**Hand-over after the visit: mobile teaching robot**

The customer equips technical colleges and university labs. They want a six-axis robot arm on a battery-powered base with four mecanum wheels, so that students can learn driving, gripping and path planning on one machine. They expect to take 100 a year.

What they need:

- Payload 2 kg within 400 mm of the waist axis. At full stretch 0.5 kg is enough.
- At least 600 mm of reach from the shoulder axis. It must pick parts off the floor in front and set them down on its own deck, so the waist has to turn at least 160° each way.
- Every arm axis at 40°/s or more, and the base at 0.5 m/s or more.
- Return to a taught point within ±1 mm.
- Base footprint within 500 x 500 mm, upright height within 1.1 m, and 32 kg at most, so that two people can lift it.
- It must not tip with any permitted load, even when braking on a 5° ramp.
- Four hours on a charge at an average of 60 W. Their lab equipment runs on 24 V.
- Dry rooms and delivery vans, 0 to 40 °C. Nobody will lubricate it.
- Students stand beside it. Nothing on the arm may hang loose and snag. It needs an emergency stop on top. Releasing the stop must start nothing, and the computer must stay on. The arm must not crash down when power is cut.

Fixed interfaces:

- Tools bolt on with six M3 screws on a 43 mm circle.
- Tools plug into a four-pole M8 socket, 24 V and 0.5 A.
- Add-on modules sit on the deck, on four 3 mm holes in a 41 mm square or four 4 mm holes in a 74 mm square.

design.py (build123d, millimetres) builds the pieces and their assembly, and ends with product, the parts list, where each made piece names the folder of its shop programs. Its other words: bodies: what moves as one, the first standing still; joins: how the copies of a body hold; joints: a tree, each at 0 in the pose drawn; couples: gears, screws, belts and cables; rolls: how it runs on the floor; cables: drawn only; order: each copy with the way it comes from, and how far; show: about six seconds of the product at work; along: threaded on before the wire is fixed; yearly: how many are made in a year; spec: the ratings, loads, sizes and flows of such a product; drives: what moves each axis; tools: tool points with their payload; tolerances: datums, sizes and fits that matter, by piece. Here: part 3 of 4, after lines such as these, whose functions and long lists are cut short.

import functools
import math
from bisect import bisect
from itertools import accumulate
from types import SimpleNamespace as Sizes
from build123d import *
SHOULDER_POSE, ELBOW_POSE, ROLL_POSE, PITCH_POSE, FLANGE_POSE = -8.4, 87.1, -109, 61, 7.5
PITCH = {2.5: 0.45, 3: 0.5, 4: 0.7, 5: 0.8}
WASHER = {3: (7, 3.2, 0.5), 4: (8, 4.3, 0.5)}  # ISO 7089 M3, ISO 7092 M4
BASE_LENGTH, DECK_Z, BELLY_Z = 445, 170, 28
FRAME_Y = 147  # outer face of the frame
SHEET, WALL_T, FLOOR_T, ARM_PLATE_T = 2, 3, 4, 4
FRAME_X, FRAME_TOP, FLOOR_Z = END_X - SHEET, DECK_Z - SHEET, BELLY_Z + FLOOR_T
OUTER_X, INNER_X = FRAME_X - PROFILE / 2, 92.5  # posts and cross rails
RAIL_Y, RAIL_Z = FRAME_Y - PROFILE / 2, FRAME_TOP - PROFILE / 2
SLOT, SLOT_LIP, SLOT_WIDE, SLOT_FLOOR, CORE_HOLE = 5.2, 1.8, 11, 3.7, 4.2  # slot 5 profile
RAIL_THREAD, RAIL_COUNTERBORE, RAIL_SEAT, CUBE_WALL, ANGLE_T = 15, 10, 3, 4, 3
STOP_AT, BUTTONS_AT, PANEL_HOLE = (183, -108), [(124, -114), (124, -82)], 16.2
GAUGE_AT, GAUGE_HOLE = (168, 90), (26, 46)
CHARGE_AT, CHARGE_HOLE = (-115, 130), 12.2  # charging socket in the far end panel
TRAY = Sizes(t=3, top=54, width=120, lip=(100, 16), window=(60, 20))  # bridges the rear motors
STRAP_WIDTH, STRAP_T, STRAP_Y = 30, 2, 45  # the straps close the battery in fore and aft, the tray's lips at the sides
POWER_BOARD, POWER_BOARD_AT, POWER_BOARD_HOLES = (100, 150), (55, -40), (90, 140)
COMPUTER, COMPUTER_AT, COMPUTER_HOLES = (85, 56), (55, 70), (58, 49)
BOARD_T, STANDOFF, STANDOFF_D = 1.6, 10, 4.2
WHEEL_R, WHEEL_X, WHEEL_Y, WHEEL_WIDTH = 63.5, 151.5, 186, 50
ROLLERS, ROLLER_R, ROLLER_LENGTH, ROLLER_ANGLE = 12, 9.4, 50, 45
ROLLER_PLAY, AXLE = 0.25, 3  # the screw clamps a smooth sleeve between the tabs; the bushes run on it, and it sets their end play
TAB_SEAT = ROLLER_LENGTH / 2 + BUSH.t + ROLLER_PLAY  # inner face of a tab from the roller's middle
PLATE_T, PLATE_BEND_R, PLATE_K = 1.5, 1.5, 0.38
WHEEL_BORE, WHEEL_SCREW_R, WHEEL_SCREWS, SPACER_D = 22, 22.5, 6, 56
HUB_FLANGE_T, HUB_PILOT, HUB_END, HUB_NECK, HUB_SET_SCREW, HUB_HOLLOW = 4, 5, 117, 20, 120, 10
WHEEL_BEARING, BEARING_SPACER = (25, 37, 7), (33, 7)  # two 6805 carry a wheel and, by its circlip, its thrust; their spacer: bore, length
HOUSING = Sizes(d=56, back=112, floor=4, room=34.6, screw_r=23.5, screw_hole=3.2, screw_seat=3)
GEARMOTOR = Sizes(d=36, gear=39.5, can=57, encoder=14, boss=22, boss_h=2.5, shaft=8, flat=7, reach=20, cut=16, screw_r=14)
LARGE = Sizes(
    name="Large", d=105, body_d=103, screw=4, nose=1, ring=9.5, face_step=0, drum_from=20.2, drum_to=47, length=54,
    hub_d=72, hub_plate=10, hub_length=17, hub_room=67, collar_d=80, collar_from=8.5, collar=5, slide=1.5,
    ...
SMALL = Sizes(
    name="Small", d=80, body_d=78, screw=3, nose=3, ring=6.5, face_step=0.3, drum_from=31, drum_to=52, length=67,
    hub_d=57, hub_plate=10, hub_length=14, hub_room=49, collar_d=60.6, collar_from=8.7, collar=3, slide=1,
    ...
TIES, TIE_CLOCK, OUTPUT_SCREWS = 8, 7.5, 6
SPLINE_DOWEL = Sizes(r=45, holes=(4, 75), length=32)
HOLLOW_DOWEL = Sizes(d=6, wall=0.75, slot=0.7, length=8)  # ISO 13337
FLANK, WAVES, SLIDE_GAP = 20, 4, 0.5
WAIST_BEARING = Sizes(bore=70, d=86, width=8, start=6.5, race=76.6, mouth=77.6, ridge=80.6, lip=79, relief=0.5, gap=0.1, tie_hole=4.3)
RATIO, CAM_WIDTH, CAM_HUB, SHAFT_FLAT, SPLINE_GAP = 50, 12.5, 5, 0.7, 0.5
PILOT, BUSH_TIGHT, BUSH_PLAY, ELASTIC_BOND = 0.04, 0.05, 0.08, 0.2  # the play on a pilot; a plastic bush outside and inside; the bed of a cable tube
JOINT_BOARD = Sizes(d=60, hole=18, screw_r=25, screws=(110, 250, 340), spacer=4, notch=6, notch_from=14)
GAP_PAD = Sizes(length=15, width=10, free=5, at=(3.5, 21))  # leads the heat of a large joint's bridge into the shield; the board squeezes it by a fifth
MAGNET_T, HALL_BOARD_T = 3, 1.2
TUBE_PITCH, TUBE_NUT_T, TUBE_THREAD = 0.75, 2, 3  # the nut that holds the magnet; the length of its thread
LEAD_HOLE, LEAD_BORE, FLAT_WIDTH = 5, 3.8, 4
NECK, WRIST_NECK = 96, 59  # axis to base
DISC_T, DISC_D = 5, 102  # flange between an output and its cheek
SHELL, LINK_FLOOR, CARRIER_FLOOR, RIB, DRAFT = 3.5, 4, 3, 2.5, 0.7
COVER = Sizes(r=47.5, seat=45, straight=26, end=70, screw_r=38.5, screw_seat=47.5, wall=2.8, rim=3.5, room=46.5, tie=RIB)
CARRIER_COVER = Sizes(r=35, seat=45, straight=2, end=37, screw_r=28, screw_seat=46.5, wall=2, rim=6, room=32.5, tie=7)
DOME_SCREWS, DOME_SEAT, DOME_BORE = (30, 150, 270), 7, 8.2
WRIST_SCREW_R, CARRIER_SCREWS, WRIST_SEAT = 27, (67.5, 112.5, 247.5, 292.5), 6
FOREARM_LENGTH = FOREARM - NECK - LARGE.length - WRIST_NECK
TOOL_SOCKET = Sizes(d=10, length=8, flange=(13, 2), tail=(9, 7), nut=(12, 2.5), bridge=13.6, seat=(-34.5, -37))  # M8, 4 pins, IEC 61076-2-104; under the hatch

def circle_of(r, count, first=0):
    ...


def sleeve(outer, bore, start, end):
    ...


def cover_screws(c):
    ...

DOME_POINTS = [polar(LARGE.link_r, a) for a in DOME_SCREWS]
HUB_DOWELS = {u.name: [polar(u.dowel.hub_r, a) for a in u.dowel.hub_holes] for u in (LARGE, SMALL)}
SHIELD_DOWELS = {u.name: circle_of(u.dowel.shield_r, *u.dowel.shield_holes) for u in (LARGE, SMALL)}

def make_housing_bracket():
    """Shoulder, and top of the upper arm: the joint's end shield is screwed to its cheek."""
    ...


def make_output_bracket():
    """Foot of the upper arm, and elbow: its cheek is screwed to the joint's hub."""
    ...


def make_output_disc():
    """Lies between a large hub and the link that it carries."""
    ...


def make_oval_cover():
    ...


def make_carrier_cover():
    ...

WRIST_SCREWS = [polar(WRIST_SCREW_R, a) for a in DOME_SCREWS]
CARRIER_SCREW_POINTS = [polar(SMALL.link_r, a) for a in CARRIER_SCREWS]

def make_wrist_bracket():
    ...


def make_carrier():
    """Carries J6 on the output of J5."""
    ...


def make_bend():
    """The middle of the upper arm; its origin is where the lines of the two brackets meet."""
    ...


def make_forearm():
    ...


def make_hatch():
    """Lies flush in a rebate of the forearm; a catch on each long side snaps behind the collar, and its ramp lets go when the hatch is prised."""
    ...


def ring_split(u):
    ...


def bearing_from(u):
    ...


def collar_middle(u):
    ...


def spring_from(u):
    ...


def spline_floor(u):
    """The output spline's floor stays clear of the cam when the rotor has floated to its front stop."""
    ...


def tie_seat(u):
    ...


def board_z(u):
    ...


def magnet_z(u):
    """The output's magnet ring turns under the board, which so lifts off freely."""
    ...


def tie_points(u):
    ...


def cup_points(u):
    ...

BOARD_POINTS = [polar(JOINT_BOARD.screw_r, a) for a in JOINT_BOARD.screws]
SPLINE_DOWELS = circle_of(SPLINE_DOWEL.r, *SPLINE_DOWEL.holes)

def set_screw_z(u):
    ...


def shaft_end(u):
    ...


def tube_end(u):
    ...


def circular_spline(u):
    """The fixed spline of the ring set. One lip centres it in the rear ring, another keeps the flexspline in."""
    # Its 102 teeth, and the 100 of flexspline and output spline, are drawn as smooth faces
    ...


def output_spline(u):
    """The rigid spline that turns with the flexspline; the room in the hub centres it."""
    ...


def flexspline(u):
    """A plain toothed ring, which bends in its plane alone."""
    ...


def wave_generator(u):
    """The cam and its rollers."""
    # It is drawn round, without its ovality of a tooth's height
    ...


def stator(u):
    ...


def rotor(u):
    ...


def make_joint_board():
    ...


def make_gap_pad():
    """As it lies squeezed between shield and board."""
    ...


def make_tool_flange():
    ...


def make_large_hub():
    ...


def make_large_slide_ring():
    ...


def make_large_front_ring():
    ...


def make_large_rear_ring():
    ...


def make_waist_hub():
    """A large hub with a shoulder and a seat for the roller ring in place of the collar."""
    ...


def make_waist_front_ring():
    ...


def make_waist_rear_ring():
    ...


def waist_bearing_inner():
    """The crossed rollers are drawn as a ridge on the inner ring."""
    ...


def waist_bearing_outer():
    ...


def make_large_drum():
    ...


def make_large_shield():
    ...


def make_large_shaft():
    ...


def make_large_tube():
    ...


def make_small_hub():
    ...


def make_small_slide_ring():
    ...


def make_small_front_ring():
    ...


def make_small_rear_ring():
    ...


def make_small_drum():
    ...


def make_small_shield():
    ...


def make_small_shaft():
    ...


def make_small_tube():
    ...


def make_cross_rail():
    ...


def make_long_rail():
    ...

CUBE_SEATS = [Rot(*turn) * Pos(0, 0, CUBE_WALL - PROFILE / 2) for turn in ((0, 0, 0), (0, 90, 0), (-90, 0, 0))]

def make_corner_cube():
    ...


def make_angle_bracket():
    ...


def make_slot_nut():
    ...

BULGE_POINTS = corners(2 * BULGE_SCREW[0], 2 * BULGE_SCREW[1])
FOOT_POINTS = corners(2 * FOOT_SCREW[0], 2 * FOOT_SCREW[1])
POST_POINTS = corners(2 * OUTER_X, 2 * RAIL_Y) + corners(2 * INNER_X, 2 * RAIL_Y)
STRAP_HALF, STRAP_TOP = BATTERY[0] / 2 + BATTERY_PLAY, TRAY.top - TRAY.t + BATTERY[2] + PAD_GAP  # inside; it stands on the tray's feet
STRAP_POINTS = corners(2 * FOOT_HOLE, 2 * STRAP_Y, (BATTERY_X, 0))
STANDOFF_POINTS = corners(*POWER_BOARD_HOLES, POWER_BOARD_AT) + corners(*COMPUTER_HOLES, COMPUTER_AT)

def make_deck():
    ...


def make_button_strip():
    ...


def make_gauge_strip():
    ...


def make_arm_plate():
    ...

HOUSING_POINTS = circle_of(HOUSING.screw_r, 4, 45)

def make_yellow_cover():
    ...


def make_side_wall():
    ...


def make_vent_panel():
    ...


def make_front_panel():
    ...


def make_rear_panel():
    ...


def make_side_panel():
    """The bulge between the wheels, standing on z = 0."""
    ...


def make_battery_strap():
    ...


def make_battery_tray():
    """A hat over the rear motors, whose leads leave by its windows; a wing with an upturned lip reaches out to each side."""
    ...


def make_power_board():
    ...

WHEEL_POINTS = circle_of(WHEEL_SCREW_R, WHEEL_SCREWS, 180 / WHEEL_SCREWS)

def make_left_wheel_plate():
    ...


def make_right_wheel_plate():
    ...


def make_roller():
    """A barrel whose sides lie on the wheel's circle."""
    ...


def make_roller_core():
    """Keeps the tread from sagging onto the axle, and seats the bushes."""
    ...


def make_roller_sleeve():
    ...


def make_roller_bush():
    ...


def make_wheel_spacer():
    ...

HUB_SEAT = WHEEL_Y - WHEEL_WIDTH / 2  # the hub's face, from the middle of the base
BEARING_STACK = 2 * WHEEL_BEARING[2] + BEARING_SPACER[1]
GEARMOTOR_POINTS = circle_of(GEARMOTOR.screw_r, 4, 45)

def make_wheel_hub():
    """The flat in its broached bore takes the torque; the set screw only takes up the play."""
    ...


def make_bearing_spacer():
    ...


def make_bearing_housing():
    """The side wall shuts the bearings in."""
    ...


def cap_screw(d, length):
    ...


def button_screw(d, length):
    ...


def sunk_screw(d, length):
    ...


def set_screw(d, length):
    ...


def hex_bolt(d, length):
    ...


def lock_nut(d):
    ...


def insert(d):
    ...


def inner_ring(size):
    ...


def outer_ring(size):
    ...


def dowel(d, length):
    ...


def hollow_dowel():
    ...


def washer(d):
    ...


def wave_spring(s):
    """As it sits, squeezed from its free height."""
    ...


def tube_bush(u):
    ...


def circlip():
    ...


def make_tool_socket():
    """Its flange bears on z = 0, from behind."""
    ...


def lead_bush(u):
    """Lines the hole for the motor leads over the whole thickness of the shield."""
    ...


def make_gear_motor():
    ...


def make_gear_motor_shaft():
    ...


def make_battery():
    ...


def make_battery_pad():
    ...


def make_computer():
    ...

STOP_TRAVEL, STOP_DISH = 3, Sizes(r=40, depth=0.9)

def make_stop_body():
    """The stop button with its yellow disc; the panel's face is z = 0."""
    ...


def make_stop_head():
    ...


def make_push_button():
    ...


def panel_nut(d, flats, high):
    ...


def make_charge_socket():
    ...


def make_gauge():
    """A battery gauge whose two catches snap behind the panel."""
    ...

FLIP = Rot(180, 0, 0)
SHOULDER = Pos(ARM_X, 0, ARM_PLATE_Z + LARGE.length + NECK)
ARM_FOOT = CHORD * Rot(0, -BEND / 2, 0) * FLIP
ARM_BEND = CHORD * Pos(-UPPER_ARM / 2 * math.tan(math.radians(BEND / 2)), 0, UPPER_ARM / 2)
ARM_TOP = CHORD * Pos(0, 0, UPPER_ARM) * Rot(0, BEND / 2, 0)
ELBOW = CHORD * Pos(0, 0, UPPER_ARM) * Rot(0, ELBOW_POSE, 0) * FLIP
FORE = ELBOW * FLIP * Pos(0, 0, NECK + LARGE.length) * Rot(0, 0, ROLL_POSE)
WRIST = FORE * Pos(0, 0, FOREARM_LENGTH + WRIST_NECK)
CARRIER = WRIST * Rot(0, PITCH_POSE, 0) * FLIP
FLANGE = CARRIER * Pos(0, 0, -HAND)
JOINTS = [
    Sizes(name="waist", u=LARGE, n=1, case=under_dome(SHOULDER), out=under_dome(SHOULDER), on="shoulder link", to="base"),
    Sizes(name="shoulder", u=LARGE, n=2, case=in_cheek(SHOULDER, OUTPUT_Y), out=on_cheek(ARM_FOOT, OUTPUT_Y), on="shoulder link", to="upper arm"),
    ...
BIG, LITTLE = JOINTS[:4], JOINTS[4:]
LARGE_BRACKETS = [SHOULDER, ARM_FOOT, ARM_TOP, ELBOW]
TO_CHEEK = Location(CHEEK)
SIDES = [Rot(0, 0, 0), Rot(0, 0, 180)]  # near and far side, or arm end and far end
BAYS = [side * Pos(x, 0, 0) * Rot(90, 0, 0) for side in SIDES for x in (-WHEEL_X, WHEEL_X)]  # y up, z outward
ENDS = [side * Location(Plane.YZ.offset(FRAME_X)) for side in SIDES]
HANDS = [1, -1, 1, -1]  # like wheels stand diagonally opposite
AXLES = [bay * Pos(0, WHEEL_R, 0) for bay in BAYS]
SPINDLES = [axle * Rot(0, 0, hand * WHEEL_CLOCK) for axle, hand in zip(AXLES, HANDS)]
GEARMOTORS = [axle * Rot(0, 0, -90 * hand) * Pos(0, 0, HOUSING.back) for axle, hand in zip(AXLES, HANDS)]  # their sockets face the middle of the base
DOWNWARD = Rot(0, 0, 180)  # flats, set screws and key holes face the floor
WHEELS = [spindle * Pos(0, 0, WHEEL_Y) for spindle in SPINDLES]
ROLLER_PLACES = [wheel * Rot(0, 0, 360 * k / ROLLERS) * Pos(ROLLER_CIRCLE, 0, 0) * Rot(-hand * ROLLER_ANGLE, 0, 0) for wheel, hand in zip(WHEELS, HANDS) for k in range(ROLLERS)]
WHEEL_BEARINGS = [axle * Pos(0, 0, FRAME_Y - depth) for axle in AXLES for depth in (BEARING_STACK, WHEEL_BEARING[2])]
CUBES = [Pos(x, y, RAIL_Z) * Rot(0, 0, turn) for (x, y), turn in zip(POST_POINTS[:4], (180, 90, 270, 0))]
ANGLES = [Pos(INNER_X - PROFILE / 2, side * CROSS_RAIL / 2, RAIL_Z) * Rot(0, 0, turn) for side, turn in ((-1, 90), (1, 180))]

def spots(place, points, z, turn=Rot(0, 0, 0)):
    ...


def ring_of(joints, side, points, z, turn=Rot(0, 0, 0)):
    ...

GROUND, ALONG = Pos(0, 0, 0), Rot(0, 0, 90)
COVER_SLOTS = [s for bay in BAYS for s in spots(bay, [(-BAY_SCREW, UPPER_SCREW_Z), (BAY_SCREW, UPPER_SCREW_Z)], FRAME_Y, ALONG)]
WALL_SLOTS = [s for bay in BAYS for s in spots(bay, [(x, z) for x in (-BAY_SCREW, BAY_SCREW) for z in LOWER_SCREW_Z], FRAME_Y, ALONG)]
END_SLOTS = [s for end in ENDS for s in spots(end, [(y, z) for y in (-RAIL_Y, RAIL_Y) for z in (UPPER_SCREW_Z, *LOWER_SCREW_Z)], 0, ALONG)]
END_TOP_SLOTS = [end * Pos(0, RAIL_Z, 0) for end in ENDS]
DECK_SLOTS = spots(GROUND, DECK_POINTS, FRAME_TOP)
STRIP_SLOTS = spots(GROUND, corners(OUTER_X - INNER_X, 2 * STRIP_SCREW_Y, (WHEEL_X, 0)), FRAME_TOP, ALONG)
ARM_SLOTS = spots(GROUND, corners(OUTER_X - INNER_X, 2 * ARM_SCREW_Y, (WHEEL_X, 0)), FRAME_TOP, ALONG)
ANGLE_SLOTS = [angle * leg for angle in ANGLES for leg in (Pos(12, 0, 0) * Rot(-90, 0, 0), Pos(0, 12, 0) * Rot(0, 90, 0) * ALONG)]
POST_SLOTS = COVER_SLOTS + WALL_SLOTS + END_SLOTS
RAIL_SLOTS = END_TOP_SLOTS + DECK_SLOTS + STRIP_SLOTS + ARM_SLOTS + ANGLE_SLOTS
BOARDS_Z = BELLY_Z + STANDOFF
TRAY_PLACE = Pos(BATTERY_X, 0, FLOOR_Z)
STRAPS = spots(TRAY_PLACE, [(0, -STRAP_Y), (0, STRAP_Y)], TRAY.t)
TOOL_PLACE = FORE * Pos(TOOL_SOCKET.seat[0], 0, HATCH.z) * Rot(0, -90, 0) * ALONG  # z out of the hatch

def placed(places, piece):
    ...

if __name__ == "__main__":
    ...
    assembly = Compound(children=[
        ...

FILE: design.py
        *placed(spots(GROUND, POST_POINTS, BELLY_Z, FLIP), button_screw(5, 16)),  # Floor screw
        *placed([Pos(x, 0, RAIL_Z) * Rot(90, 0, 0) for x in (-OUTER_X, INNER_X, OUTER_X)], make_cross_rail()),  # Cross rail
        *placed([Pos(0, y, RAIL_Z) * Rot(90, 90, 0) for y in (-RAIL_Y, RAIL_Y)], make_long_rail()),  # Long rail
        *placed(CUBES, make_corner_cube()),  # Corner cube
        *placed([cube * seat for cube in CUBES for seat in CUBE_SEATS], sunk_screw(5, 16)),  # Cube screw
        *placed(spots(GROUND, POST_POINTS[4:], RAIL_Z + RAIL_SEAT), button_screw(5, 25)),  # Post screw
        *placed(ANGLES, make_angle_bracket()),  # Angle bracket
        *placed([slot * Pos(0, 0, ANGLE_T) for slot in ANGLE_SLOTS], button_screw(5, 8)),  # Angle screw
        *placed([slot * Pos(0, 0, -SLOT_LIP) for slot in POST_SLOTS + RAIL_SLOTS], make_slot_nut()),  # Slot nut
        *placed([bay * Pos(0, 0, FRAME_Y) for bay in BAYS], make_side_wall()),  # Side wall
        *placed([slot * Pos(0, 0, WALL_T) for slot in WALL_SLOTS], button_screw(5, 8)),  # Wall screw
        *placed([bay * Pos(0, 0, FRAME_Y) for bay in BAYS], make_yellow_cover()),  # Yellow cover
        *placed([slot * Pos(0, 0, WALL_T) for slot in COVER_SLOTS], button_screw(5, 8)),  # Yellow cover screw
        *placed(ENDS, make_vent_panel()),  # Vent panel
        ENDS[0] * make_front_panel(),  # Front panel-1
        ENDS[1] * make_rear_panel(),  # Rear panel-1
        *placed([slot * Pos(0, 0, SHEET) for slot in END_SLOTS + END_TOP_SLOTS], button_screw(5, 8)),  # End screw
        *placed([side * Pos(0, 0, BELLY_Z) for side in SIDES], make_side_panel()),  # Side panel
        *placed(spots(GROUND, BULGE_POINTS, FRAME_TOP) + spots(GROUND, FOOT_POINTS, FLOOR_Z, FLIP), insert(4)),  # Panel insert
        *placed(spots(GROUND, BULGE_POINTS, DECK_Z) + spots(GROUND, FOOT_POINTS, BELLY_Z, FLIP), button_screw(4, 10)),  # Panel screw
        Pos(0, 0, FRAME_TOP) * make_deck(),  # Deck-1
        Pos(0, 0, FRAME_TOP) * make_button_strip(),  # Button strip-1
        Pos(0, 0, FRAME_TOP) * make_gauge_strip(),  # Gauge strip-1
        Pos(0, 0, FRAME_TOP) * make_arm_plate(),  # Arm plate-1
        *placed([slot * Pos(0, 0, SHEET) for slot in DECK_SLOTS + STRIP_SLOTS], button_screw(5, 8)),  # Deck screw
        *placed([slot * Pos(0, 0, ARM_PLATE_T) for slot in ARM_SLOTS], button_screw(5, 10)),  # Arm screw
        Pos(*STOP_AT, DECK_Z) * make_stop_body(),  # Stop button body-1
        Pos(*STOP_AT, DECK_Z) * make_stop_head(),  # Stop button head-1
        Pos(*BUTTONS_AT[0], DECK_Z) * make_push_button(),  # Power button-1
        Pos(*BUTTONS_AT[1], DECK_Z) * make_push_button(),  # Start button-1
        *placed(spots(GROUND, [STOP_AT, *BUTTONS_AT], FRAME_TOP), panel_nut(16, 18, 3)),  # Button nut
        Pos(*GAUGE_AT, DECK_Z) * make_gauge(),  # Battery gauge-1
        ENDS[1] * Pos(*CHARGE_AT, SHEET) * make_charge_socket(),  # Charging socket-1
        ENDS[1] * Pos(*CHARGE_AT, 0) * panel_nut(12, 14, 4.3),  # Socket nut-1
        TRAY_PLACE * make_battery_tray(),  # Battery tray-1
        TRAY_PLACE * Pos(0, 0, TRAY.top) * make_battery(),  # Battery-1
        *placed(STRAPS, make_battery_strap()),  # Battery strap
        *placed([strap * Pos(0, 0, STRAP_TOP) for strap in STRAPS], make_battery_pad()),  # Battery pad
        *placed(spots(GROUND, STRAP_POINTS, FLOOR_Z + TRAY.t + STRAP_T), button_screw(4, 10)),  # Strap screw
        Pos(*POWER_BOARD_AT, BOARDS_Z) * make_power_board(),  # Power board-1
        Pos(*COMPUTER_AT, BOARDS_Z) * make_computer(),  # Computer-1
        *placed(spots(GROUND, STANDOFF_POINTS, BOARDS_Z + BOARD_T), button_screw(3, 6)),  # Standoff screw
        *placed([axle * DOWNWARD * Pos(0, 0, HOUSING.back) for axle in AXLES], make_bearing_housing()),  # Bearing housing
        *placed(GEARMOTORS, make_gear_motor()),  # Gear motor
        *placed([spindle * DOWNWARD * Pos(0, 0, HOUSING.back) for spindle in SPINDLES], make_gear_motor_shaft()),  # Gear motor shaft
        *placed([s for axle in AXLES for s in spots(axle, GEARMOTOR_POINTS, HOUSING.back + HOUSING.floor)], cap_screw(3, 10)),  # Gear motor screw
        *placed([s for axle in AXLES for s in spots(axle, HOUSING_POINTS, HOUSING.back + HOUSING.screw_seat, FLIP)], cap_screw(3, 35)),  # Housing screw
        *placed(WHEEL_BEARINGS, outer_ring(WHEEL_BEARING)),  # Wheel bearing outer
        *placed(WHEEL_BEARINGS, inner_ring(WHEEL_BEARING)),  # Wheel bearing inner
        *placed([place * Pos(0, 0, WHEEL_BEARING[2]) for place in WHEEL_BEARINGS[::2]], make_bearing_spacer()),  # Bearing spacer
        *placed([spindle * DOWNWARD * Pos(0, 0, HUB_SEAT) for spindle in SPINDLES], make_wheel_hub()),  # Wheel hub
        *placed([spindle * Pos(0, 0, FRAME_Y - BEARING_STACK) for spindle in SPINDLES], circlip()),  # Circlip
        *placed([spindle * DOWNWARD * Pos(0, GEARMOTOR.flat - GEARMOTOR.shaft / 2 + 6, HUB_SET_SCREW) * Rot(-90, 0, 0) for spindle in SPINDLES], set_screw(4, 6)),  # Hub set screw
        *placed([place for wheel in WHEELS[0::2] for place in (wheel, wheel * FLIP)], make_left_wheel_plate()),  # Left wheel plate
        *placed([place for wheel in WHEELS[1::2] for place in (wheel, wheel * FLIP)], make_right_wheel_plate()),  # Right wheel plate
        *placed(WHEELS, make_wheel_spacer()),  # Wheel spacer
        *placed([spindle * Rot(0, 0, 360 * (k + 0.5) / WHEEL_SCREWS) * Pos(WHEEL_SCREW_R, 0, HUB_SEAT - HUB_FLANGE_T) * FLIP * ALONG for spindle in SPINDLES for k in range(WHEEL_SCREWS)], hex_bolt(4, 60)),  # Wheel screw
        *placed([s for wheel in WHEELS for s in spots(wheel, WHEEL_POINTS, WHEEL_WIDTH / 2)], lock_nut(4)),  # Wheel nut
        *placed(ROLLER_PLACES, make_roller()),  # Roller
        *placed(ROLLER_PLACES, make_roller_core()),  # Roller core
        *placed(ROLLER_PLACES, make_roller_sleeve()),  # Roller sleeve
        *placed([place * end * Pos(0, 0, ROLLER_LENGTH / 2) for place in ROLLER_PLACES for end in (GROUND, FLIP)], make_roller_bush()),  # Roller bush
        *placed([place * Pos(0, 0, TAB_SEAT + PLATE_T) for place in ROLLER_PLACES], cap_screw(AXLE, 60)),  # Roller axle
        *placed([place * FLIP * Pos(0, 0, TAB_SEAT + PLATE_T) for place in ROLLER_PLACES], lock_nut(AXLE)),  # Roller nut
        *placed([SHOULDER, ARM_TOP], make_housing_bracket()),  # Housing bracket
        *placed([ARM_FOOT, ELBOW], make_output_bracket()),  # Output bracket
        *placed(LARGE_BRACKETS, make_oval_cover()),  # Oval cover
        *placed([s for b in LARGE_BRACKETS for s in spots(b * TO_CHEEK, cover_screws(COVER), COVER.seat)] + spots(CARRIER * TO_CHEEK, cover_screws(CARRIER_COVER), CARRIER_COVER.seat), insert(3)),  # Cover insert
        *placed([s for b in LARGE_BRACKETS for s in spots(b * TO_CHEEK, cover_screws(COVER), COVER.screw_seat)], cap_screw(3, 8)),  # Cover screw
        *placed([s for b in LARGE_BRACKETS for s in spots(b, DOME_POINTS, -NECK)], hollow_dowel()),  # Dome dowel
        *placed([s for b in LARGE_BRACKETS for s in spots(b, DOME_POINTS, DOME_SEAT - NECK)], washer(4)),  # Dome washer
        *placed([s for b in LARGE_BRACKETS for s in spots(b, DOME_POINTS, DOME_SEAT - NECK + WASHER[4][2])], cap_screw(4, 20)),  # Dome screw
        *placed(ring_of(JOINTS[1:3], "case", circle_of(LARGE.link_r, *LARGE.link_holes), LARGE.length + LINK_FLOOR), cap_screw(4, 14)),  # Cheek screw
        *placed(ring_of(JOINTS[:1], "out", circle_of(LARGE.output_r, OUTPUT_SCREWS), -ARM_PLATE_T, FLIP), cap_screw(4, 12)),  # Waist screw
        *placed(ring_of(JOINTS[1:4], "out", circle_of(LARGE.output_r, OUTPUT_SCREWS), -DISC_T - LINK_FLOOR, FLIP), cap_screw(4, 16)),  # Output screw
        *placed([j.out * FLIP for j in JOINTS[1:4]], make_output_disc()),  # Output disc
        *placed(ring_of(BIG, "out", HUB_DOWELS["Large"], LARGE.dowel.hub_depth, FLIP), dowel(LARGE.dowel.d, LARGE.dowel.hub_length)),  # Hub dowel
        *placed(ring_of(JOINTS[1:3], "case", SHIELD_DOWELS["Large"], LARGE.length - LARGE.dowel.shield_depth), dowel(LARGE.dowel.d, LARGE.dowel.shield_length)),  # Shield dowel
        *placed(ring_of(BIG, "case", SPLINE_DOWELS, LARGE.length, FLIP), dowel(LARGE.dowel.d, SPLINE_DOWEL.length)),  # Spline dowel
        *placed(ring_of(JOINTS[4:5], "out", HUB_DOWELS["Small"], SMALL.dowel.hub_depth, FLIP), dowel(SMALL.dowel.d, SMALL.dowel.hub_length)),  # Small hub dowel
        *placed(ring_of(LITTLE, "case", SHIELD_DOWELS["Small"], SMALL.length - SMALL.dowel.shield_depth), dowel(SMALL.dowel.d, SMALL.dowel.shield_length)),  # Small shield dowel
        ARM_BEND * make_bend(),  # Bend-1
        *placed([s for b in (ARM_FOOT, ARM_TOP) for s in spots(b, DOME_POINTS, -NECK - HOLLOW_DOWEL.length / 2)], insert(4)),  # Bend insert
        FORE * make_forearm(),  # Forearm-1
        FORE * make_hatch(),  # Hatch-1
        TOOL_PLACE * make_tool_socket(),  # Tool socket-1
        TOOL_PLACE * Pos(0, 0, TOOL_SOCKET.seat[0] - TOOL_SOCKET.seat[1] + TOOL_SOCKET.nut[1]) * ALONG * panel_nut(TOOL_SOCKET.d, *TOOL_SOCKET.nut),  # Tool socket nut-1
        *placed(spots(FORE, WRIST_SCREWS, FOREARM_LENGTH), insert(3)),  # Forearm insert
        WRIST * make_wrist_bracket(),  # Wrist bracket-1
        *placed(spots(WRIST, WRIST_SCREWS, WRIST_SEAT - WRIST_NECK), washer(3)),  # Wrist washer
        *placed(spots(WRIST, WRIST_SCREWS, WRIST_SEAT - WRIST_NECK + WASHER[3][2]), cap_screw(3, 12)),  # Wrist screw
        *placed(ring_of(JOINTS[4:5], "case", circle_of(SMALL.link_r, *SMALL.link_holes), SMALL.length + WRIST_SEAT), cap_screw(3, 12)),  # Wrist cheek screw
        CARRIER * make_carrier(),  # Carrier-1
        CARRIER * make_carrier_cover(),  # Carrier cover-1
        *placed(ring_of(JOINTS[4:5], "out", circle_of(SMALL.output_r, OUTPUT_SCREWS), -CARRIER_FLOOR, FLIP), washer(3)),  # Carrier washer
        *placed(ring_of(JOINTS[4:5], "out", circle_of(SMALL.output_r, OUTPUT_SCREWS), -CARRIER_FLOOR - WASHER[3][2], FLIP), cap_screw(3, 10)),  # Carrier output screw
        *placed(spots(CARRIER, CARRIER_SCREW_POINTS, WRIST_SEAT - WRIST_NECK), cap_screw(3, 12)),  # Carrier screw

        *placed(spots(CARRIER * TO_CHEEK, cover_screws(CARRIER_COVER), CARRIER_COVER.screw_seat), button_screw(3, 6)),  # Carrier cover screw
        JOINTS[0].out * make_waist_hub(),  # Waist hub-1
        JOINTS[0].out * Pos(0, 0, WAIST_BEARING.start) * waist_bearing_inner(),  # Waist bearing inner-1
        JOINTS[0].case * Pos(0, 0, WAIST_BEARING.start) * waist_bearing_outer(),  # Waist bearing outer-1
        JOINTS[0].case * Pos(0, 0, ring_split(LARGE)) * Rot(0, 0, TIE_CLOCK) * FLIP * make_waist_front_ring(),  # Waist front ring-1
        JOINTS[0].case * Pos(0, 0, ring_split(LARGE)) * Rot(0, 0, TIE_CLOCK) * make_waist_rear_ring(),  # Waist rear ring-1
        *placed([j.out for j in BIG[1:]], make_large_hub()),  # Large hub
        *placed([j.case * Pos(0, 0, collar_middle(LARGE)) * way for j in BIG[1:] for way in (FLIP, GROUND)], make_large_slide_ring()),  # Large slide ring
        *placed([j.case * Pos(0, 0, spring_from(LARGE)) for j in BIG[1:]], wave_spring(LARGE.spring)),  # Large wave spring
        *placed([j.case * Pos(0, 0, ring_split(LARGE)) * Rot(0, 0, TIE_CLOCK) * FLIP for j in BIG[1:]], make_large_front_ring()),  # Large front ring
        *placed([j.case * Pos(0, 0, ring_split(LARGE)) * Rot(0, 0, TIE_CLOCK) for j in BIG[1:]], make_large_rear_ring()),  # Large rear ring
        *placed([j.case for j in BIG], make_large_drum()),  # Large drum
        *placed([j.case for j in BIG], make_large_shield()),  # Large shield
        *placed([j.case for j in BIG], make_large_shaft()),  # Large shaft
        *placed([j.out for j in BIG], make_large_tube()),  # Large tube
        *placed([j.case * Pos(0, 0, shaft_end(LARGE)) for j in BIG], tube_bush(LARGE)),  # Large tube bush
        *placed([j.case for j in BIG], circular_spline(LARGE)),  # Large circular spline
        *placed([j.out for j in BIG], output_spline(LARGE)),  # Large output spline
        *placed([j.out for j in BIG], flexspline(LARGE)),  # Large flexspline
        *placed([j.case for j in BIG], wave_generator(LARGE)),  # Large wave generator
        *placed([j.case for j in BIG], stator(LARGE)),  # Large stator
        *placed([j.case for j in BIG], rotor(LARGE)),  # Large rotor
        *placed([j.case * Pos(0, 0, z) for j in BIG for z in (bearing_from(LARGE), LARGE.floor_from)], outer_ring(LARGE.bearing)),  # Large bearing outer
        *placed([j.case * Pos(0, 0, z) for j in BIG for z in (bearing_from(LARGE), LARGE.floor_from)], inner_ring(LARGE.bearing)),  # Large bearing inner
        *placed([j.out * Pos(0, 0, magnet_z(LARGE)) for j in BIG], sleeve(LARGE.magnet_d, LARGE.tube.end + PILOT, 0, MAGNET_T)),  # Large output magnet
        *placed([j.out * Pos(0, 0, magnet_z(LARGE) + MAGNET_T + TUBE_NUT_T) for j in BIG], panel_nut(LARGE.tube.end, LARGE.tube.nut, TUBE_NUT_T)),  # Large magnet nut
        *placed(ring_of(BIG, "case", tie_points(LARGE), tie_seat(LARGE), FLIP), cap_screw(LARGE.screw, LARGE.tie_screw)),  # Large tie screw
        *placed(ring_of(BIG, "out", cup_points(LARGE), LARGE.screw + 0.3, FLIP), cap_screw(LARGE.screw, LARGE.cup_screw)),  # Large cup screw
        JOINTS[4].out * make_small_hub(),  # Small hub-1
        JOINTS[5].out * make_tool_flange(),  # Tool flange-1
        *placed([j.case * Pos(0, 0, collar_middle(SMALL)) * way for j in LITTLE for way in (FLIP, GROUND)], make_small_slide_ring()),  # Small slide ring
        *placed([j.case * Pos(0, 0, spring_from(SMALL)) for j in LITTLE], wave_spring(SMALL.spring)),  # Small wave spring
        *placed([j.case * Pos(0, 0, ring_split(SMALL)) * Rot(0, 0, TIE_CLOCK) * FLIP for j in LITTLE], make_small_front_ring()),  # Small front ring
        *placed([j.case * Pos(0, 0, ring_split(SMALL)) * Rot(0, 0, TIE_CLOCK) for j in LITTLE], make_small_rear_ring()),  # Small rear ring
        *placed([j.case for j in LITTLE], make_small_drum()),  # Small drum
        *placed([j.case for j in LITTLE], make_small_shield()),  # Small shield
        *placed([j.case for j in LITTLE], make_small_shaft()),  # Small shaft
        *placed([j.out for j in LITTLE], make_small_tube()),  # Small tube
        *placed([j.case * Pos(0, 0, shaft_end(SMALL)) for j in LITTLE], tube_bush(SMALL)),  # Small tube bush
        *placed([j.case for j in LITTLE], circular_spline(SMALL)),  # Small circular spline
        *placed([j.out for j in LITTLE], output_spline(SMALL)),  # Small output spline
        *placed([j.out for j in LITTLE], flexspline(SMALL)),  # Small flexspline
        *placed([j.case for j in LITTLE], wave_generator(SMALL)),  # Small wave generator
        *placed([j.case for j in LITTLE], stator(SMALL)),  # Small stator
        *placed([j.case for j in LITTLE], rotor(SMALL)),  # Small rotor
        *placed([j.case * Pos(0, 0, z) for j in LITTLE for z in (bearing_from(SMALL), SMALL.floor_from)], outer_ring(SMALL.bearing)),  # Small bearing outer
        *placed([j.case * Pos(0, 0, z) for j in LITTLE for z in (bearing_from(SMALL), SMALL.floor_from)], inner_ring(SMALL.bearing)),  # Small bearing inner
        *placed([j.out * Pos(0, 0, magnet_z(SMALL)) for j in LITTLE], sleeve(SMALL.magnet_d, SMALL.tube.end + PILOT, 0, MAGNET_T)),  # Small output magnet
        *placed([j.out * Pos(0, 0, magnet_z(SMALL) + MAGNET_T + TUBE_NUT_T) for j in LITTLE], panel_nut(SMALL.tube.end, SMALL.tube.nut, TUBE_NUT_T)),  # Small magnet nut
        *placed(ring_of(LITTLE, "case", tie_points(SMALL), tie_seat(SMALL), FLIP), cap_screw(SMALL.screw, SMALL.tie_screw)),  # Small tie screw
        *placed(ring_of(LITTLE, "out", cup_points(SMALL), SMALL.screw + 0.3, FLIP), cap_screw(SMALL.screw, SMALL.cup_screw)),  # Small cup screw
        *placed([j.case * Pos(j.u.cam_seat / 2 - SHAFT_FLAT + 4, 0, set_screw_z(j.u)) * Rot(0, 90, 0) for j in JOINTS], set_screw(3, 4)),  # Cam set screw
        *placed([j.case * Pos(0, 0, board_z(j.u)) for j in JOINTS], make_joint_board()),  # Joint board
        *placed([j.case * Pos(*GAP_PAD.at, LARGE.floor_to) for j in BIG], make_gap_pad()),  # Gap pad
        *placed([s for j in JOINTS for s in spots(j.case, BOARD_POINTS, j.u.floor_to)], sleeve(6, 3.2, 0, JOINT_BOARD.spacer)),  # Board spacer
        *placed([s for j in JOINTS for s in spots(j.case, BOARD_POINTS, board_z(j.u) + BOARD_T)], button_screw(3, 12)),  # Board screw
        *placed([j.case * Pos(LARGE.lead_r, 0, LARGE.floor_to) for j in BIG], lead_bush(LARGE)),  # Large lead bush
        *placed([j.case * Pos(SMALL.lead_r, 0, SMALL.floor_to) for j in LITTLE], lead_bush(SMALL)),  # Small lead bush
    ])


# ---------------------------------------------------------------- product
def at(place, point=(0, 0, 0)):
    return [round(v, 3) for v in (place * Pos(*point)).position]


def toward(place, direction=(0, 0, 1)):
    return [round(v, 6) for v in ((place * Pos(*direction)).position - place.position).normalized()]


def run(name, count, first=1):
    return [f"{name}-{k}" for k in range(first, first + count)]


def nth(name, each, n):
    """The copies that belong to the nth joint, wheel or bracket."""
    return run(name, each, each * (n - 1) + 1)


def tapped(points, d, start, end):
    return [{"male": False, "d": d, "pitch": PITCH[d], "from": [x, y, start], "to": [x, y, end]} for x, y in points]


def fine_thread(male, d, start, end, pitch=1):
    return [{"male": male, "d": d, "pitch": pitch, "from": [0, 0, start], "to": [0, 0, end]}]


def made(material, finish, *names):
    return {name: {"folder": name.lower().replace(" ", "_"), "material": material, "finish": finish} for name in names}


def unit(name, material, finish, grams, **more):
    return {"bought": name, "material": material, "finish": finish, "grams": grams, **more}


def standard(size, *names, finish="stainless steel"):
    return {name: {"bought": size, "finish": finish} for name in names}


TURNED, PLATE_STEEL, POLYMER = "aluminium 6061-T6", "mild steel S235", "acetal (POM)"
GRAPHITE, PANEL, ORANGE, BLACK_STEEL = "#353537 plastic", "#47423f paint", "#f07d1c plastic", "blackened steel"
BLACK_ANODISED = "#222224 anodised aluminium"
GEAR_MOTOR, STOP_BUTTON = "planetary gear motor 36 mm, 24 V, 110 rpm, 1.5 N m, with two-channel Hall feedback", "emergency stop button 16 mm, 28 mm head, twist release, 2 NC, with yellow disc"

pieces = {
    **made("steel DC01", PANEL, "Deck", "Button strip", "Gauge strip", "Vent panel", "Front panel", "Rear panel"),
    **made(PLATE_STEEL, "#1e1e20 paint", "Floor", "Side wall"),
    **made(PLATE_STEEL, PANEL, "Arm plate"),
    **made("acrylic", "#f0c800 plastic", "Yellow cover"),
    **made("PA12", "#423d3c plastic", "Side panel"),
    **made("galvanised steel DX51D", "zinc steel", "Battery strap"),
    **made(PLATE_STEEL, "#1e1e20 paint", "Battery tray"),
    **made("stainless steel 304", "stainless steel", "Roller sleeve"),
    **made("aluminium 6063-T6", "aluminium", "Post", "Cross rail", "Long rail", "Roller core"),
    **made(TURNED, "aluminium", "Bearing housing", "Bearing spacer"),
    **made(TURNED, BLACK_ANODISED, "Wheel hub"),
    **made("aluminium 5052-H32", "#f0f0f0 paint", "Left wheel plate", "Right wheel plate"),
    **made(POLYMER, "white plastic", "Wheel spacer"),
    **made("TPU", "#28282a rubber", "Roller"),
    **made("PA6-GF30", GRAPHITE, "Housing bracket", "Output bracket", "Oval cover"),
    **made("PA12", GRAPHITE, "Bend", "Forearm", "Hatch", "Wrist bracket", "Carrier", "Carrier cover"),
    **made(POLYMER, "#262628 plastic", "Output disc"),
    **made(TURNED, BLACK_ANODISED, "Tool flange", "Waist hub"),
    **made(TURNED, "#f07d1c anodised aluminium", "Waist front ring", "Waist rear ring"),
    **{f"Waist bearing {ring}": unit(f"crossed-roller bearing {WAIST_BEARING.bore} x {WAIST_BEARING.d} x {WAIST_BEARING.width}, lightly preloaded, greased and sealed", "bearing steel", "steel", grams)
       for ring, grams in (("outer", 63), ("inner", 55))},
    **made("FR4", "green", "Joint board", "Power board"),
    "Corner cube": unit("corner cube connector for profile 20 x 20, three ways", "aluminium", "aluminium", 10),
    "Angle bracket": unit("angle bracket for profile 20 x 20, die-cast", "aluminium", "aluminium", 5),
    "Slot nut": unit("T-slot nut for profile, slot 5, M5, drop-in with ball, steel", "mild steel", "zinc steel", 2.2, threads=tapped([(0, 0)], 5, 0.8, -3.7)),
    "Gear motor": unit(GEAR_MOTOR, "steel and zinc", "steel", 409, threads=tapped(GEARMOTOR_POINTS, 3, 0, -7)),
    "Gear motor shaft": unit(GEAR_MOTOR, "steel C45", "steel", 11),
    "Roller bush": unit("flanged plain bush 4 x 5.5 x 6, flange 9.5, plastic", "filled pa6 with solid lubricant", "dark grey plastic", 0.15),
    "Circlip": unit("retaining ring DIN 471 for a 25 shaft, 1.2 thick", "spring steel", BLACK_STEEL, 1.8),
    "Dome dowel": unit("slotted spring pin ISO 13337 6 x 8, light", "spring steel", BLACK_STEEL, 0.75),
    "Dome washer": unit("small washer ISO 7092 4, 8 x 4.3 x 0.5", "stainless steel 304", "stainless steel", 0.14),
    "Tool socket": unit("M8 panel socket, A-coded, 4 contacts, fitted from behind, 30 V 3 A", "brass", "nickel", 5.8, threads=fine_thread(True, TOOL_SOCKET.d, 0, TOOL_SOCKET.length, 0.75)),
    "Tool socket nut": unit("panel nut M10 x 0.75, hexagon 12", "brass", "nickel", 1, threads=fine_thread(False, TOOL_SOCKET.d, 0, -TOOL_SOCKET.nut[1], 0.75)),
    "Battery": unit("lithium iron phosphate battery pack 8S3P 32700, 25.6 V 18 Ah, 30 A, with protection board, thermistor and fused charge lead", "lithium cells in shrink sleeve", "blue plastic", 3800),
    "Battery pad": unit("self-adhesive foam pad 50 x 30 x 6, EPDM sponge", "foam", "black rubber", 1.3),
    "Computer": unit("single-board computer 5 V 8 W with wireless LAN and CAN", "FR4", "green", 60),
    "Stop button body": unit(STOP_BUTTON, "pa6", "#f0d020 plastic", 12, threads=fine_thread(True, 16, 0, -11)),
    "Stop button head": unit(STOP_BUTTON, "pa6", "#d0202c plastic", 6),
    **{name: unit(f"panel push button 16 mm, {action}, flush, 20 mm head, 3 A", "aluminium", BLACK_ANODISED, 10, threads=fine_thread(True, 16, 0, -15))
       for name, action in (("Power button", "latching"), ("Start button", "momentary"))},
    "Button nut": unit("panel nut M16 x 1", "brass", "nickel", 2, threads=fine_thread(False, 16, 0, -3)),
    "Charging socket": unit("DC barrel socket, panel 5.5 x 2.5, M12, 30 V 5 A", "pa6, glass-filled", "black plastic", 2.6, threads=fine_thread(True, 12, 0, -14)),
    "Socket nut": unit("panel nut M12 x 1", "brass", "nickel", 2, threads=fine_thread(False, 12, 0, -4.3)),
    "Battery gauge": unit("snap-in battery gauge 24 V 0.1 W with liquid crystal display", "ABS", "dark grey plastic", 18),
    "Gap pad": unit(f"self-adhesive thermal gap pad {GAP_PAD.length} x {GAP_PAD.width}, {GAP_PAD.free} thick and squeezed to {JOINT_BOARD.spacer}, soft insulating silicone, 6 W/mK", "silicone rubber", "grey rubber", 2.4),
    "Board spacer": unit("round spacer M3 x 4, bore 3.2, outside 6, nylon", "PA6", "white plastic", 0.1),
    **standard(f"ISO2338 {LARGE.dowel.d}x{LARGE.dowel.hub_length}", "Hub dowel"),
    **standard(f"ISO2338 {LARGE.dowel.d}x{SPLINE_DOWEL.length}", "Spline dowel"),
    **standard(f"ISO2338 {LARGE.dowel.d}x{LARGE.dowel.shield_length}", "Shield dowel"),
    **standard(f"ISO2338 {SMALL.dowel.d}x{SMALL.dowel.hub_length}", "Small hub dowel", "Small shield dowel"),
    **standard("ISO7089 M3", "Wrist washer", "Carrier washer"),
    **standard("STANDOFF M3x10", "Standoff"),
    **standard("INSERT M4x8", "Panel insert", "Bend insert", finish="brass"),
    **standard("INSERT M3x6", "Cover insert", "Forearm insert", finish="brass"),
    **standard("BEARING 6805", "Wheel bearing outer", "Wheel bearing inner"),
    **standard("ISO7380 M5x8", "Angle screw", "Wall screw", "Yellow cover screw", "End screw", "Deck screw", finish=BLACK_STEEL),
    **standard("ISO7380 M5x10", "Arm screw", finish=BLACK_STEEL),
    **standard("ISO7380 M5x16", "Floor screw", finish=BLACK_STEEL),
    **standard("ISO7380 M5x25", "Post screw"),
    **standard("ISO7380 M4x10", "Panel screw", finish=BLACK_STEEL),
    **standard("ISO7380 M4x10", "Strap screw"),
    **standard("ISO7380 M3x6", "Standoff screw", "Carrier cover screw", finish=BLACK_STEEL),
    **standard("ISO7380 M3x12", "Board screw"),
    **standard("ISO4762 M3x60", "Roller axle"),
    **standard("ISO10642 M5x16", "Cube screw"),
    **standard("ISO4017 M4x60", "Wheel screw"),
    **standard("ISO4762 M3x35", "Housing screw"),
    **standard("ISO10511 M4", "Wheel nut"),
    **standard("ISO10511 M3", "Roller nut"),
    **standard("ISO4026 M4x6", "Hub set screw"),
    **standard("ISO4026 M3x4", "Cam set screw"),
    **standard("ISO4762 M3x8", "Cover screw", finish=BLACK_STEEL),
    **standard("ISO4762 M3x10", "Gear motor screw", "Carrier output screw"),
    **standard("ISO4762 M3x12", "Wrist screw", "Wrist cheek screw", "Carrier screw", finish=BLACK_STEEL),
    **standard("ISO4762 M4x12", "Waist screw"),
    **standard("ISO4762 M4x14", "Cheek screw"),
    **standard("ISO4762 M4x20", "Dome screw", finish=BLACK_STEEL),
    **standard("ISO4762 M4x16", "Output screw"),
}
# Motors and reducers; the grams are those of fixed and output spline, flexspline, wave generator, stator, rotor, spring, bush, magnet and nut. The motors are wound to order for 375 rpm at 24 V.
for u, motor, reducer, bearing, grams in (
    (LARGE, "frameless torque motor 70 x 10, bore 40, 24 V, 0.75 N m at 1.7 A, Hall sensors and thermistor", "polymer strain wave reducer, ring set 105, 50 to 1, 25 N m", "6804", (54, 27, 4, 65, 195, 72, 7, 0.55, 10.3, 1.1)),
    (SMALL, "frameless torque motor 40 x 8, bore 17, 24 V, 0.1 N m at 0.5 A, Hall sensors and thermistor", "polymer strain wave reducer, ring set 80, 50 to 1, 3.5 N m", "6802", (65, 23, 2, 34, 61, 22, 1.6, 0.3, 9.9, 0.6)),
):
    s, t = u.spring, u.tube
    pieces |= {
        **made(TURNED, BLACK_ANODISED, f"{u.name} hub"),
        **made(POLYMER, "#e8dc9c plastic", f"{u.name} slide ring"),
        **made(POLYMER, ORANGE, f"{u.name} front ring", f"{u.name} rear ring"),
        **made(TURNED, "#14141c anodised aluminium", f"{u.name} drum"),
        **made(TURNED, "#303033 anodised aluminium", f"{u.name} shield"),
        **made(TURNED, "aluminium", f"{u.name} shaft"),
        f"{u.name} tube": {**made("phenolic laminate", "brown plastic", f"{u.name} tube")[f"{u.name} tube"], "threads": fine_thread(True, t.end, tube_end(u), tube_end(u) - TUBE_THREAD, TUBE_PITCH)},
        f"{u.name} circular spline": unit(reducer, "acetal", GRAPHITE, grams[0]),
        f"{u.name} output spline": unit(reducer, "acetal with brass inserts", "white plastic", grams[1], threads=tapped(cup_points(u), u.screw, u.hub_plate, spline_floor(u))),
        f"{u.name} flexspline": unit(reducer, "PA6", "#e8dc9c plastic", grams[2]),
        f"{u.name} wave generator": unit(reducer, "acetal on an aluminium hub, with steel rollers", "white plastic", grams[3], threads=[
            {"male": False, "d": 3, "pitch": PITCH[3], "from": [u.cam_hub / 2, 0, set_screw_z(u)], "to": [u.cam_seat / 2, 0, set_screw_z(u)]}]),
        f"{u.name} stator": unit(motor, "laminated silicon steel and copper", "copper", grams[4]),
        f"{u.name} rotor": unit(motor, "steel ring with neodymium magnets", "nickel", grams[5]),
        f"{u.name} wave spring": unit(f"wave spring washer {s.d} x {s.bore} x {s.t}, {WAVES} waves, free height {s.free}, {s.newtons} N at {s.fitted}", "spring steel", BLACK_STEEL, grams[6]),
        f"{u.name} tube bush": unit(f"plain sleeve bush {t.d} x {t.bush[0]} x {t.bush[1]}, plastic", "filled pa6 with solid lubricant", "dark grey plastic", grams[7]),
        f"{u.name} output magnet": unit(f"ring magnet {u.magnet_d} x {t.end} x {MAGNET_T}, magnetised across, neodymium N48H", "neodymium", "nickel", grams[8]),
        f"{u.name} magnet nut": unit(f"thin panel nut M{t.end} x {TUBE_PITCH}, hexagon {t.nut}, {TUBE_NUT_T} thick", "brass", "brass", grams[9], threads=fine_thread(False, t.end, 0, -TUBE_NUT_T, TUBE_PITCH)),
        f"{u.name} lead bush": unit(f"cable bush for a {LEAD_HOLE} mm hole, bore {LEAD_BORE}, {u.floor_to - u.floor_from} long, nylon", "PA6", "black plastic", 0.08),
        **standard(f"BEARING {bearing}", f"{u.name} bearing outer", f"{u.name} bearing inner"),
        **standard(f"ISO4762 M{u.screw}x{u.tie_screw}", f"{u.name} tie screw"),
        **standard(f"ISO4762 M{u.screw}x{u.cup_screw}", f"{u.name} cup screw"),
    }

bodies = {
    "base": ["Floor-1", "Waist bearing inner-1"],
    "stop head": ["Stop button head-1"],
    "shoulder link": ["Housing bracket-1", "Oval cover-1", "Waist bearing outer-1", *nth("Cheek screw", 6, 1)],
    "upper arm": ["Output disc-1", "Output bracket-1", "Bend-1", "Housing bracket-2", "Oval cover-2", "Oval cover-3", *run("Bend insert", 6), *nth("Output screw", 6, 1), *nth("Cheek screw", 6, 2)],
    "elbow link": ["Output disc-2", "Output bracket-2", "Oval cover-4", *nth("Output screw", 6, 2)],
    "forearm": ["Output disc-3", "Forearm-1", "Hatch-1", "Tool socket-1", "Tool socket nut-1", "Wrist bracket-1", *nth("Output screw", 6, 3), *run("Forearm insert", 3), *run("Wrist washer", 3), *run("Wrist screw", 3), *run("Wrist cheek screw", 8)],
    "hand": ["Carrier-1", "Carrier cover-1", *nth("Cover insert", 3, 5), *run("Carrier cover screw", 3), *run("Carrier washer", 6), *run("Carrier output screw", 6), *run("Carrier screw", 4)],
    "flange": [],
}
BRACKET_NAMES = ["Housing bracket-1", "Output bracket-1", "Housing bracket-2", "Output bracket-2", "Carrier-1"]
for n, body in enumerate(("shoulder link", "upper arm", "upper arm", "elbow link"), 1):
    bodies[body] += nth("Cover insert", 3, n) + nth("Cover screw", 3, n) + nth("Dome dowel", 3, n) + nth("Dome washer", 3, n) + nth("Dome screw", 3, n)

# Screws and set screws in metal threads are set with a medium thread-locker; wheels and rollers have lock nuts.
joins = [
    *([name, "Floor-1", "press"] for name in run("Standoff", 8)),
    *([pad, strap, "glue"] for pad, strap in zip(run("Battery pad", 2), run("Battery strap", 2))),
    *([name, seat, "press"] for n, seat in enumerate(("Large shield-1", "Bend-1", "Bend-1", "Large shield-4"), 1) for name in nth("Dome dowel", 3, n)),
    # The brass inserts are knurled and melted in with a hot tip, not pressed cold
    *([name, f"Side panel-{1 if y > 0 else 2}", "press"] for name, (x, y) in zip(run("Panel insert", 8), 2 * BULGE_POINTS)),
    *([name, bracket, "press"] for n, bracket in enumerate(BRACKET_NAMES, 1) for name in nth("Cover insert", 3, n)),
    *([name, "Bend-1", "press"] for name in run("Bend insert", 6)),
    *([name, "Forearm-1", "press"] for name in run("Forearm insert", 3)),
    ["Hatch-1", "Forearm-1", "snap"],
    ["Battery gauge-1", "Gauge strip-1", "snap"],
    ["Waist bearing inner-1", "Waist hub-1", "glue"],
]


def hinge(name, on, moves, place, direction=(0, 0, 1), **more):
    return {"name": name, "type": "hinge", "on": on, "moves": moves, "at": at(place), "axis": toward(place, direction), **more}


def limits(low, high, pose):
    return [round(low - pose, 1), round(high - pose, 1)]


joints = [
    hinge("waist", "base", "shoulder link", JOINTS[0].case, range=limits(-179, 179, 0)),
    hinge("shoulder", "shoulder link", "upper arm", SHOULDER, (0, 1, 0), range=limits(-80, 140, SHOULDER_POSE)),
    hinge("elbow", "upper arm", "elbow link", ARM_TOP, (0, 1, 0), range=limits(-80, 140, ELBOW_POSE)),
    hinge("forearm roll", "elbow link", "forearm", FORE, range=limits(-179, 179, ROLL_POSE)),
    hinge("wrist pitch", "forearm", "hand", WRIST, (0, 1, 0), range=limits(-95, 95, PITCH_POSE)),
    hinge("flange roll", "hand", "flange", FLANGE, (0, 0, -1), range=limits(-179, 179, -FLANGE_POSE)),
    {"name": "stop", "type": "slide", "on": "base", "moves": "stop head", "at": [*STOP_AT, DECK_Z + 10], "axis": [0, 0, -1], "range": [0, STOP_TRAVEL], "holds_by": ["Stop button head-1", "Stop button body-1"]},
]
couples, drives = [], []


def put(names, place=GROUND, direction=(0, 0, 1), travel=30):
    return {"put": [names] if isinstance(names, str) else names, "from": toward(place, direction), "travel": travel}


def first(names):
    return {"put": [names] if isinstance(names, str) else names}


def group(name, *steps):
    return {"group": name, "steps": list(steps)}


def one_by_one(names, places, travel):
    return [put(name, place, travel=travel) for name, place in zip(names, places)]


BACK, FORTH, IN, OUT = (0, 0, 1), (0, 0, -1), (0, -1, 0), (0, 1, 0)
joint_groups = []
for k, j in enumerate(JOINTS, 1):
    own = lambda piece, each=1: nth(f"{j.u.name} {piece}", each, j.n)
    guide = lambda piece, each=1: [f"Waist {piece}-1"] if k == 1 else nth(f"{j.u.name} {piece}", each, j.n - (j.u is LARGE))  # the waist has its own hub and rings
    hub_name = "Tool flange-1" if k == 6 else guide("hub")[0]
    outer, inner, rotor_body = own("bearing outer", 2), own("bearing inner", 2), f"{j.name} rotor"
    slides, springs = ([], []) if k == 1 else (guide("slide ring", 2), guide("wave spring"))
    guide_steps = [put(["Waist bearing outer-1", "Waist bearing inner-1"], j.case)] if k == 1 else [put(slides[0], j.case, FORTH), put(springs, j.case, FORTH), put(slides[1], j.case)]
    cup_screws, gap_pads = own("cup screw", j.u.cup_holes[0]), [f"Gap pad-{k}"] if j.u is LARGE else []
    bodies[j.on] += [*slides, *springs, *guide("front ring"), *guide("rear ring"), *own("drum"), *own("shield"), *own("circular spline"), *own("stator"), outer[1], *own("tie screw", TIES),
                     *own("lead bush"), *gap_pads, f"Joint board-{k}", *nth("Board spacer", 3, k), *nth("Board screw", 3, k)]
    bodies[j.to] += [hub_name, *own("tube"), *own("output spline"), *own("flexspline"), outer[0], *own("output magnet"), *own("magnet nut"), *cup_screws]
    bodies[rotor_body] = [*own("shaft"), *own("rotor"), *own("wave generator"), *own("tube bush"), *inner, f"Cam set screw-{k}"]
    joins += [[*own("stator"), *own("shield"), "glue"], [*own("rotor"), *own("shaft"), "glue"], [*own("tube"), hub_name, "glue"], *([pad, *own("shield"), "glue"] for pad in gap_pads),
              [*own("lead bush"), *own("shield"), "press"], *([ring, *own("shaft"), "press"] for ring in inner + own("tube bush"))]
    if j.u is LARGE:
        hub_dowels, shield_dowels = nth("Hub dowel", len(j.u.dowel.hub_holes), k), nth("Spline dowel", len(SPLINE_DOWELS), k) + (nth("Shield dowel", 3, k - 1) if k in (2, 3) else [])
    else:
        hub_dowels, shield_dowels = run("Small hub dowel", len(j.u.dowel.hub_holes)) if k == 5 else [], own("shield dowel", 2)
    bodies[j.to] += hub_dowels
    bodies[j.on] += shield_dowels
    joins += [[name, hub_name, "press"] for name in hub_dowels] + [[name, *own("shield"), "press"] for name in shield_dowels]
    hub_steps = [first(hub_name), *([put(hub_dowels, j.case, FORTH, 20)] if hub_dowels else [])]
    shield_steps = [first(own("shield")), put(shield_dowels + (nth("Dome dowel", 3, k) if k in (1, 4) else []), j.case, BACK, 40)]
    joints.append({**hinge(rotor_body, j.on, rotor_body, j.case * Pos(0, 0, j.u.stack_from)), "axis": joints[k - 1]["axis"]})
    couples.append({"follows": rotor_body, "drive": j.name, "ratio": RATIO if k == 1 else -RATIO, "between": [*own("wave generator"), *own("flexspline")], "unit": True})
    # The motor's torque at 1.7 and 2.5 A (0.5 and 1 A), times 50, less the 30% that the dry gear loses
    drives.append({"joint": j.name, "by": [*own("stator"), *own("rotor")], "rated": 25 if j.u is LARGE else 3.5, "peak": 38 if j.u is LARGE else 7, "speed": 45, "brake": False})
    joint_groups += [
        group(f"J{k} rotor", first(own("shaft")), put(own("tube bush"), j.case, BACK, 12), put(own("rotor"), j.case, BACK, 40), put(own("wave generator"), j.case, FORTH),
              put(f"Cam set screw-{k}", j.case, (1, 0, 0), 12), put([outer[0], inner[0]], j.case, FORTH, 12), put([outer[1], inner[1]], j.case, BACK, 20)),
        group(f"J{k} stator", *shield_steps, put(own("lead bush"), j.case, BACK, 20), put(own("stator"), j.case, FORTH)),
        group(f"J{k}", *hub_steps, *guide_steps, put(guide("front ring"), j.case, FORTH), put(guide("rear ring"), j.case),
              put(own("tube"), j.case, BACK, 40), put(own("output spline"), j.case, BACK, 70), put(cup_screws, j.case, FORTH), put(own("flexspline"), j.case, BACK, 70),
              put(own("circular spline"), j.case, BACK, 70), put(f"@J{k} rotor", j.case, BACK, 80), put(own("drum"), j.case, BACK, 60), put(f"@J{k} stator", j.case, BACK, 60),
              put(own("tie screw", TIES), j.case, FORTH, 60), put(own("output magnet"), j.case), put(own("magnet nut"), j.case),
              put(gap_pads + nth("Board spacer", 3, k), j.case), put(f"Joint board-{k}", j.case), put(nth("Board screw", 3, k), j.case)),
    ]

WHEEL_NAMES = ["rear right wheel", "front right wheel", "front left wheel", "rear left wheel"]
wheel_groups = []
for n, (name, axle, spindle, hand) in enumerate(zip(WHEEL_NAMES, AXLES, SPINDLES, HANDS), 1):
    plates = nth("Left wheel plate" if hand > 0 else "Right wheel plate", 2, (n + 1) // 2)
    outer, inner = nth("Wheel bearing outer", 2, n), nth("Wheel bearing inner", 2, n)
    bodies[name] = [f"Wheel hub-{n}", f"Gear motor shaft-{n}", *inner, f"Circlip-{n}", f"Hub set screw-{n}", f"Wheel spacer-{n}", *plates,
                    *nth("Wheel screw", WHEEL_SCREWS, n), *nth("Wheel nut", WHEEL_SCREWS, n), *nth("Roller sleeve", ROLLERS, n), *nth("Roller axle", ROLLERS, n), *nth("Roller nut", ROLLERS, n)]
    joins += [[f"Circlip-{n}", f"Wheel hub-{n}", "snap"], *([ring, f"Wheel hub-{n}", "press"] for ring in inner)]
    joints.append({**hinge(name, "base", name, axle * Pos(0, 0, FRAME_Y)), "axis": [0, 1, 0]})
    drives.append({"joint": name, "by": [f"Gear motor-{n}", f"Gear motor shaft-{n}"], "rated": 1.5, "peak": 3, "speed": 600})
    steps = [first(f"Wheel spacer-{n}"), put(plates[0], axle), put(plates[1], axle, FORTH)]
    for k in range(ROLLERS * (n - 1) + 1, ROLLERS * n + 1):
        place, bushes = ROLLER_PLACES[k - 1], nth("Roller bush", 2, k)
        bodies[f"roller {k}"] = [f"Roller-{k}", f"Roller core-{k}", *bushes]
        joints.append(hinge(f"roller {k}", name, f"roller {k}", place))
        joins += [[f"Roller-{k}", f"Roller core-{k}", "overmould"], *([bush, f"Roller core-{k}", "press"] for bush in bushes)]
        moulded_on = put(f"Roller-{k}", place, BACK, 55)  # the tread is moulded round its core, not pushed on
        wheel_groups.append(group(f"roller {k}", first(f"Roller core-{k}"), moulded_on, put(bushes[0], place, BACK, 8), put(bushes[1], place, FORTH, 8), put(f"Roller sleeve-{k}", place, BACK, 55)))
        steps += [put(f"@roller {k}", place, (1, 0, 0)), put(f"Roller axle-{k}", place, BACK, 70), put(f"Roller nut-{k}", place, FORTH, 9)]
    wheel_groups += [
        group(name, *steps),
        group(f"{name} motor", first(f"Bearing housing-{n}"), put([f"Gear motor-{n}", f"Gear motor shaft-{n}"], axle, FORTH), put(nth("Gear motor screw", 4, n), axle, BACK, 40)),
        group(f"{name} drive", first(f"Wheel hub-{n}"), put(nth("Wheel screw", WHEEL_SCREWS, n), axle, FORTH, 70), put(f"Side wall-{n}", axle, FORTH, 40), put([outer[1], inner[1]], axle, FORTH, 35),
              put(f"Bearing spacer-{n}", axle, FORTH), put([outer[0], inner[0]], axle, FORTH), put(f"Circlip-{n}", axle, FORTH, 12), put(f"Hub set screw-{n}", spindle, IN, 15),
              put(f"@{name} motor", axle, FORTH, 40), put(nth("Housing screw", 4, n), axle, FORTH, 40)),
    ]

rail_nuts = run("Slot nut", len(RAIL_SLOTS), len(POST_SLOTS) + 1)
long_nuts = [name for name, slot in zip(rail_nuts, RAIL_SLOTS) if abs(toward(slot, (1, 0, 0))[0]) > 0.5]


def bracket_group(name, n, place):
    return group(name, first(BRACKET_NAMES[n - 1]), put(nth("Cover insert", 3, n), place, OUT, 15))


def dome_steps(n, place, travel=50):
    return [put(nth(name, 3, n), place, BACK, travel) for name in ("Dome washer", "Dome screw")]


def cover_steps(n, place):
    return [put(f"Oval cover-{n}", place, OUT), put(nth("Cover screw", 3, n), place, OUT, 15)]


order = [
    *joint_groups,
    *wheel_groups,
    *(bracket_group(name, n, place) for n, (name, place) in enumerate(zip(("shoulder bracket", "arm foot", "arm top", "elbow bracket", "carrier"), [*LARGE_BRACKETS, CARRIER]), 1)),
    group("upper arm", first("Bend-1"), put(nth("Bend insert", 3, 1), ARM_FOOT), put(nth("Bend insert", 3, 2), ARM_TOP), put(nth("Dome dowel", 3, 2), ARM_FOOT), put(nth("Dome dowel", 3, 3), ARM_TOP),
          put("@arm foot", ARM_FOOT), *dome_steps(2, ARM_FOOT), put("@arm top", ARM_TOP), *dome_steps(3, ARM_TOP),
          put("@J3", ARM_TOP, IN, 100), put(nth("Cheek screw", 6, 2), ARM_TOP, OUT, 40), *cover_steps(3, ARM_TOP)),
    group("elbow", first("@J4"), put("@elbow bracket", ELBOW), *dome_steps(4, ELBOW)),
    group("forearm", first("Forearm-1"), put(run("Forearm insert", 3), FORE)),
    group("hand", first("@J6"), put("@carrier", CARRIER), put(run("Carrier screw", 4), CARRIER, BACK, 40)),
    group("arm base", first("@J1"), put("Arm plate-1", GROUND, FORTH), put(run("Waist screw", 6), GROUND, FORTH)),
    group("top frame", first(run("Cross rail", 3)), put([name for name in rail_nuts if name not in long_nuts], GROUND, OUT, 270), put("Long rail-1", GROUND, IN), put("Long rail-2", GROUND, OUT),
          put(long_nuts, GROUND, (-1, 0, 0), 280), put(run("Corner cube", 4)), put(run("Angle bracket", 2)), *one_by_one(run("Angle screw", 4), ANGLE_SLOTS, 10),
          *(put(nth("Cube screw", 3, n)[k], cube * CUBE_SEATS[k], travel=35) for n, cube in enumerate(CUBES, 1) for k in (1, 2))),
    *(group(f"side panel {n}", first(f"Side panel-{n}"), put(run("Panel insert", 4)[2 - n::2]), put(run("Panel insert", 4, 5)[2 - n::2], GROUND, FORTH)) for n in (1, 2)),
    group("rear panel", first("Rear panel-1"), put("Charging socket-1", ENDS[1]), put("Socket nut-1", ENDS[1], FORTH)),
    group("button strip", first("Button strip-1"), put(["Stop button body-1", "Stop button head-1"], travel=45), put(["Power button-1", "Start button-1"], travel=35), put(run("Button nut", 3), GROUND, FORTH, 40)),
    group("gauge strip", first("Gauge strip-1"), put("Battery gauge-1")),
    *(group(f"strap {n}", first(f"Battery strap-{n}"), put(f"Battery pad-{n}", GROUND, FORTH, 130)) for n in (1, 2)),
    first("Floor-1"), put(run("Standoff", 8), GROUND, FORTH, 15),
    put(run("Post", 8)), put(run("Floor screw", 8), GROUND, FORTH), put(run("Slot nut", len(POST_SLOTS)), travel=120),
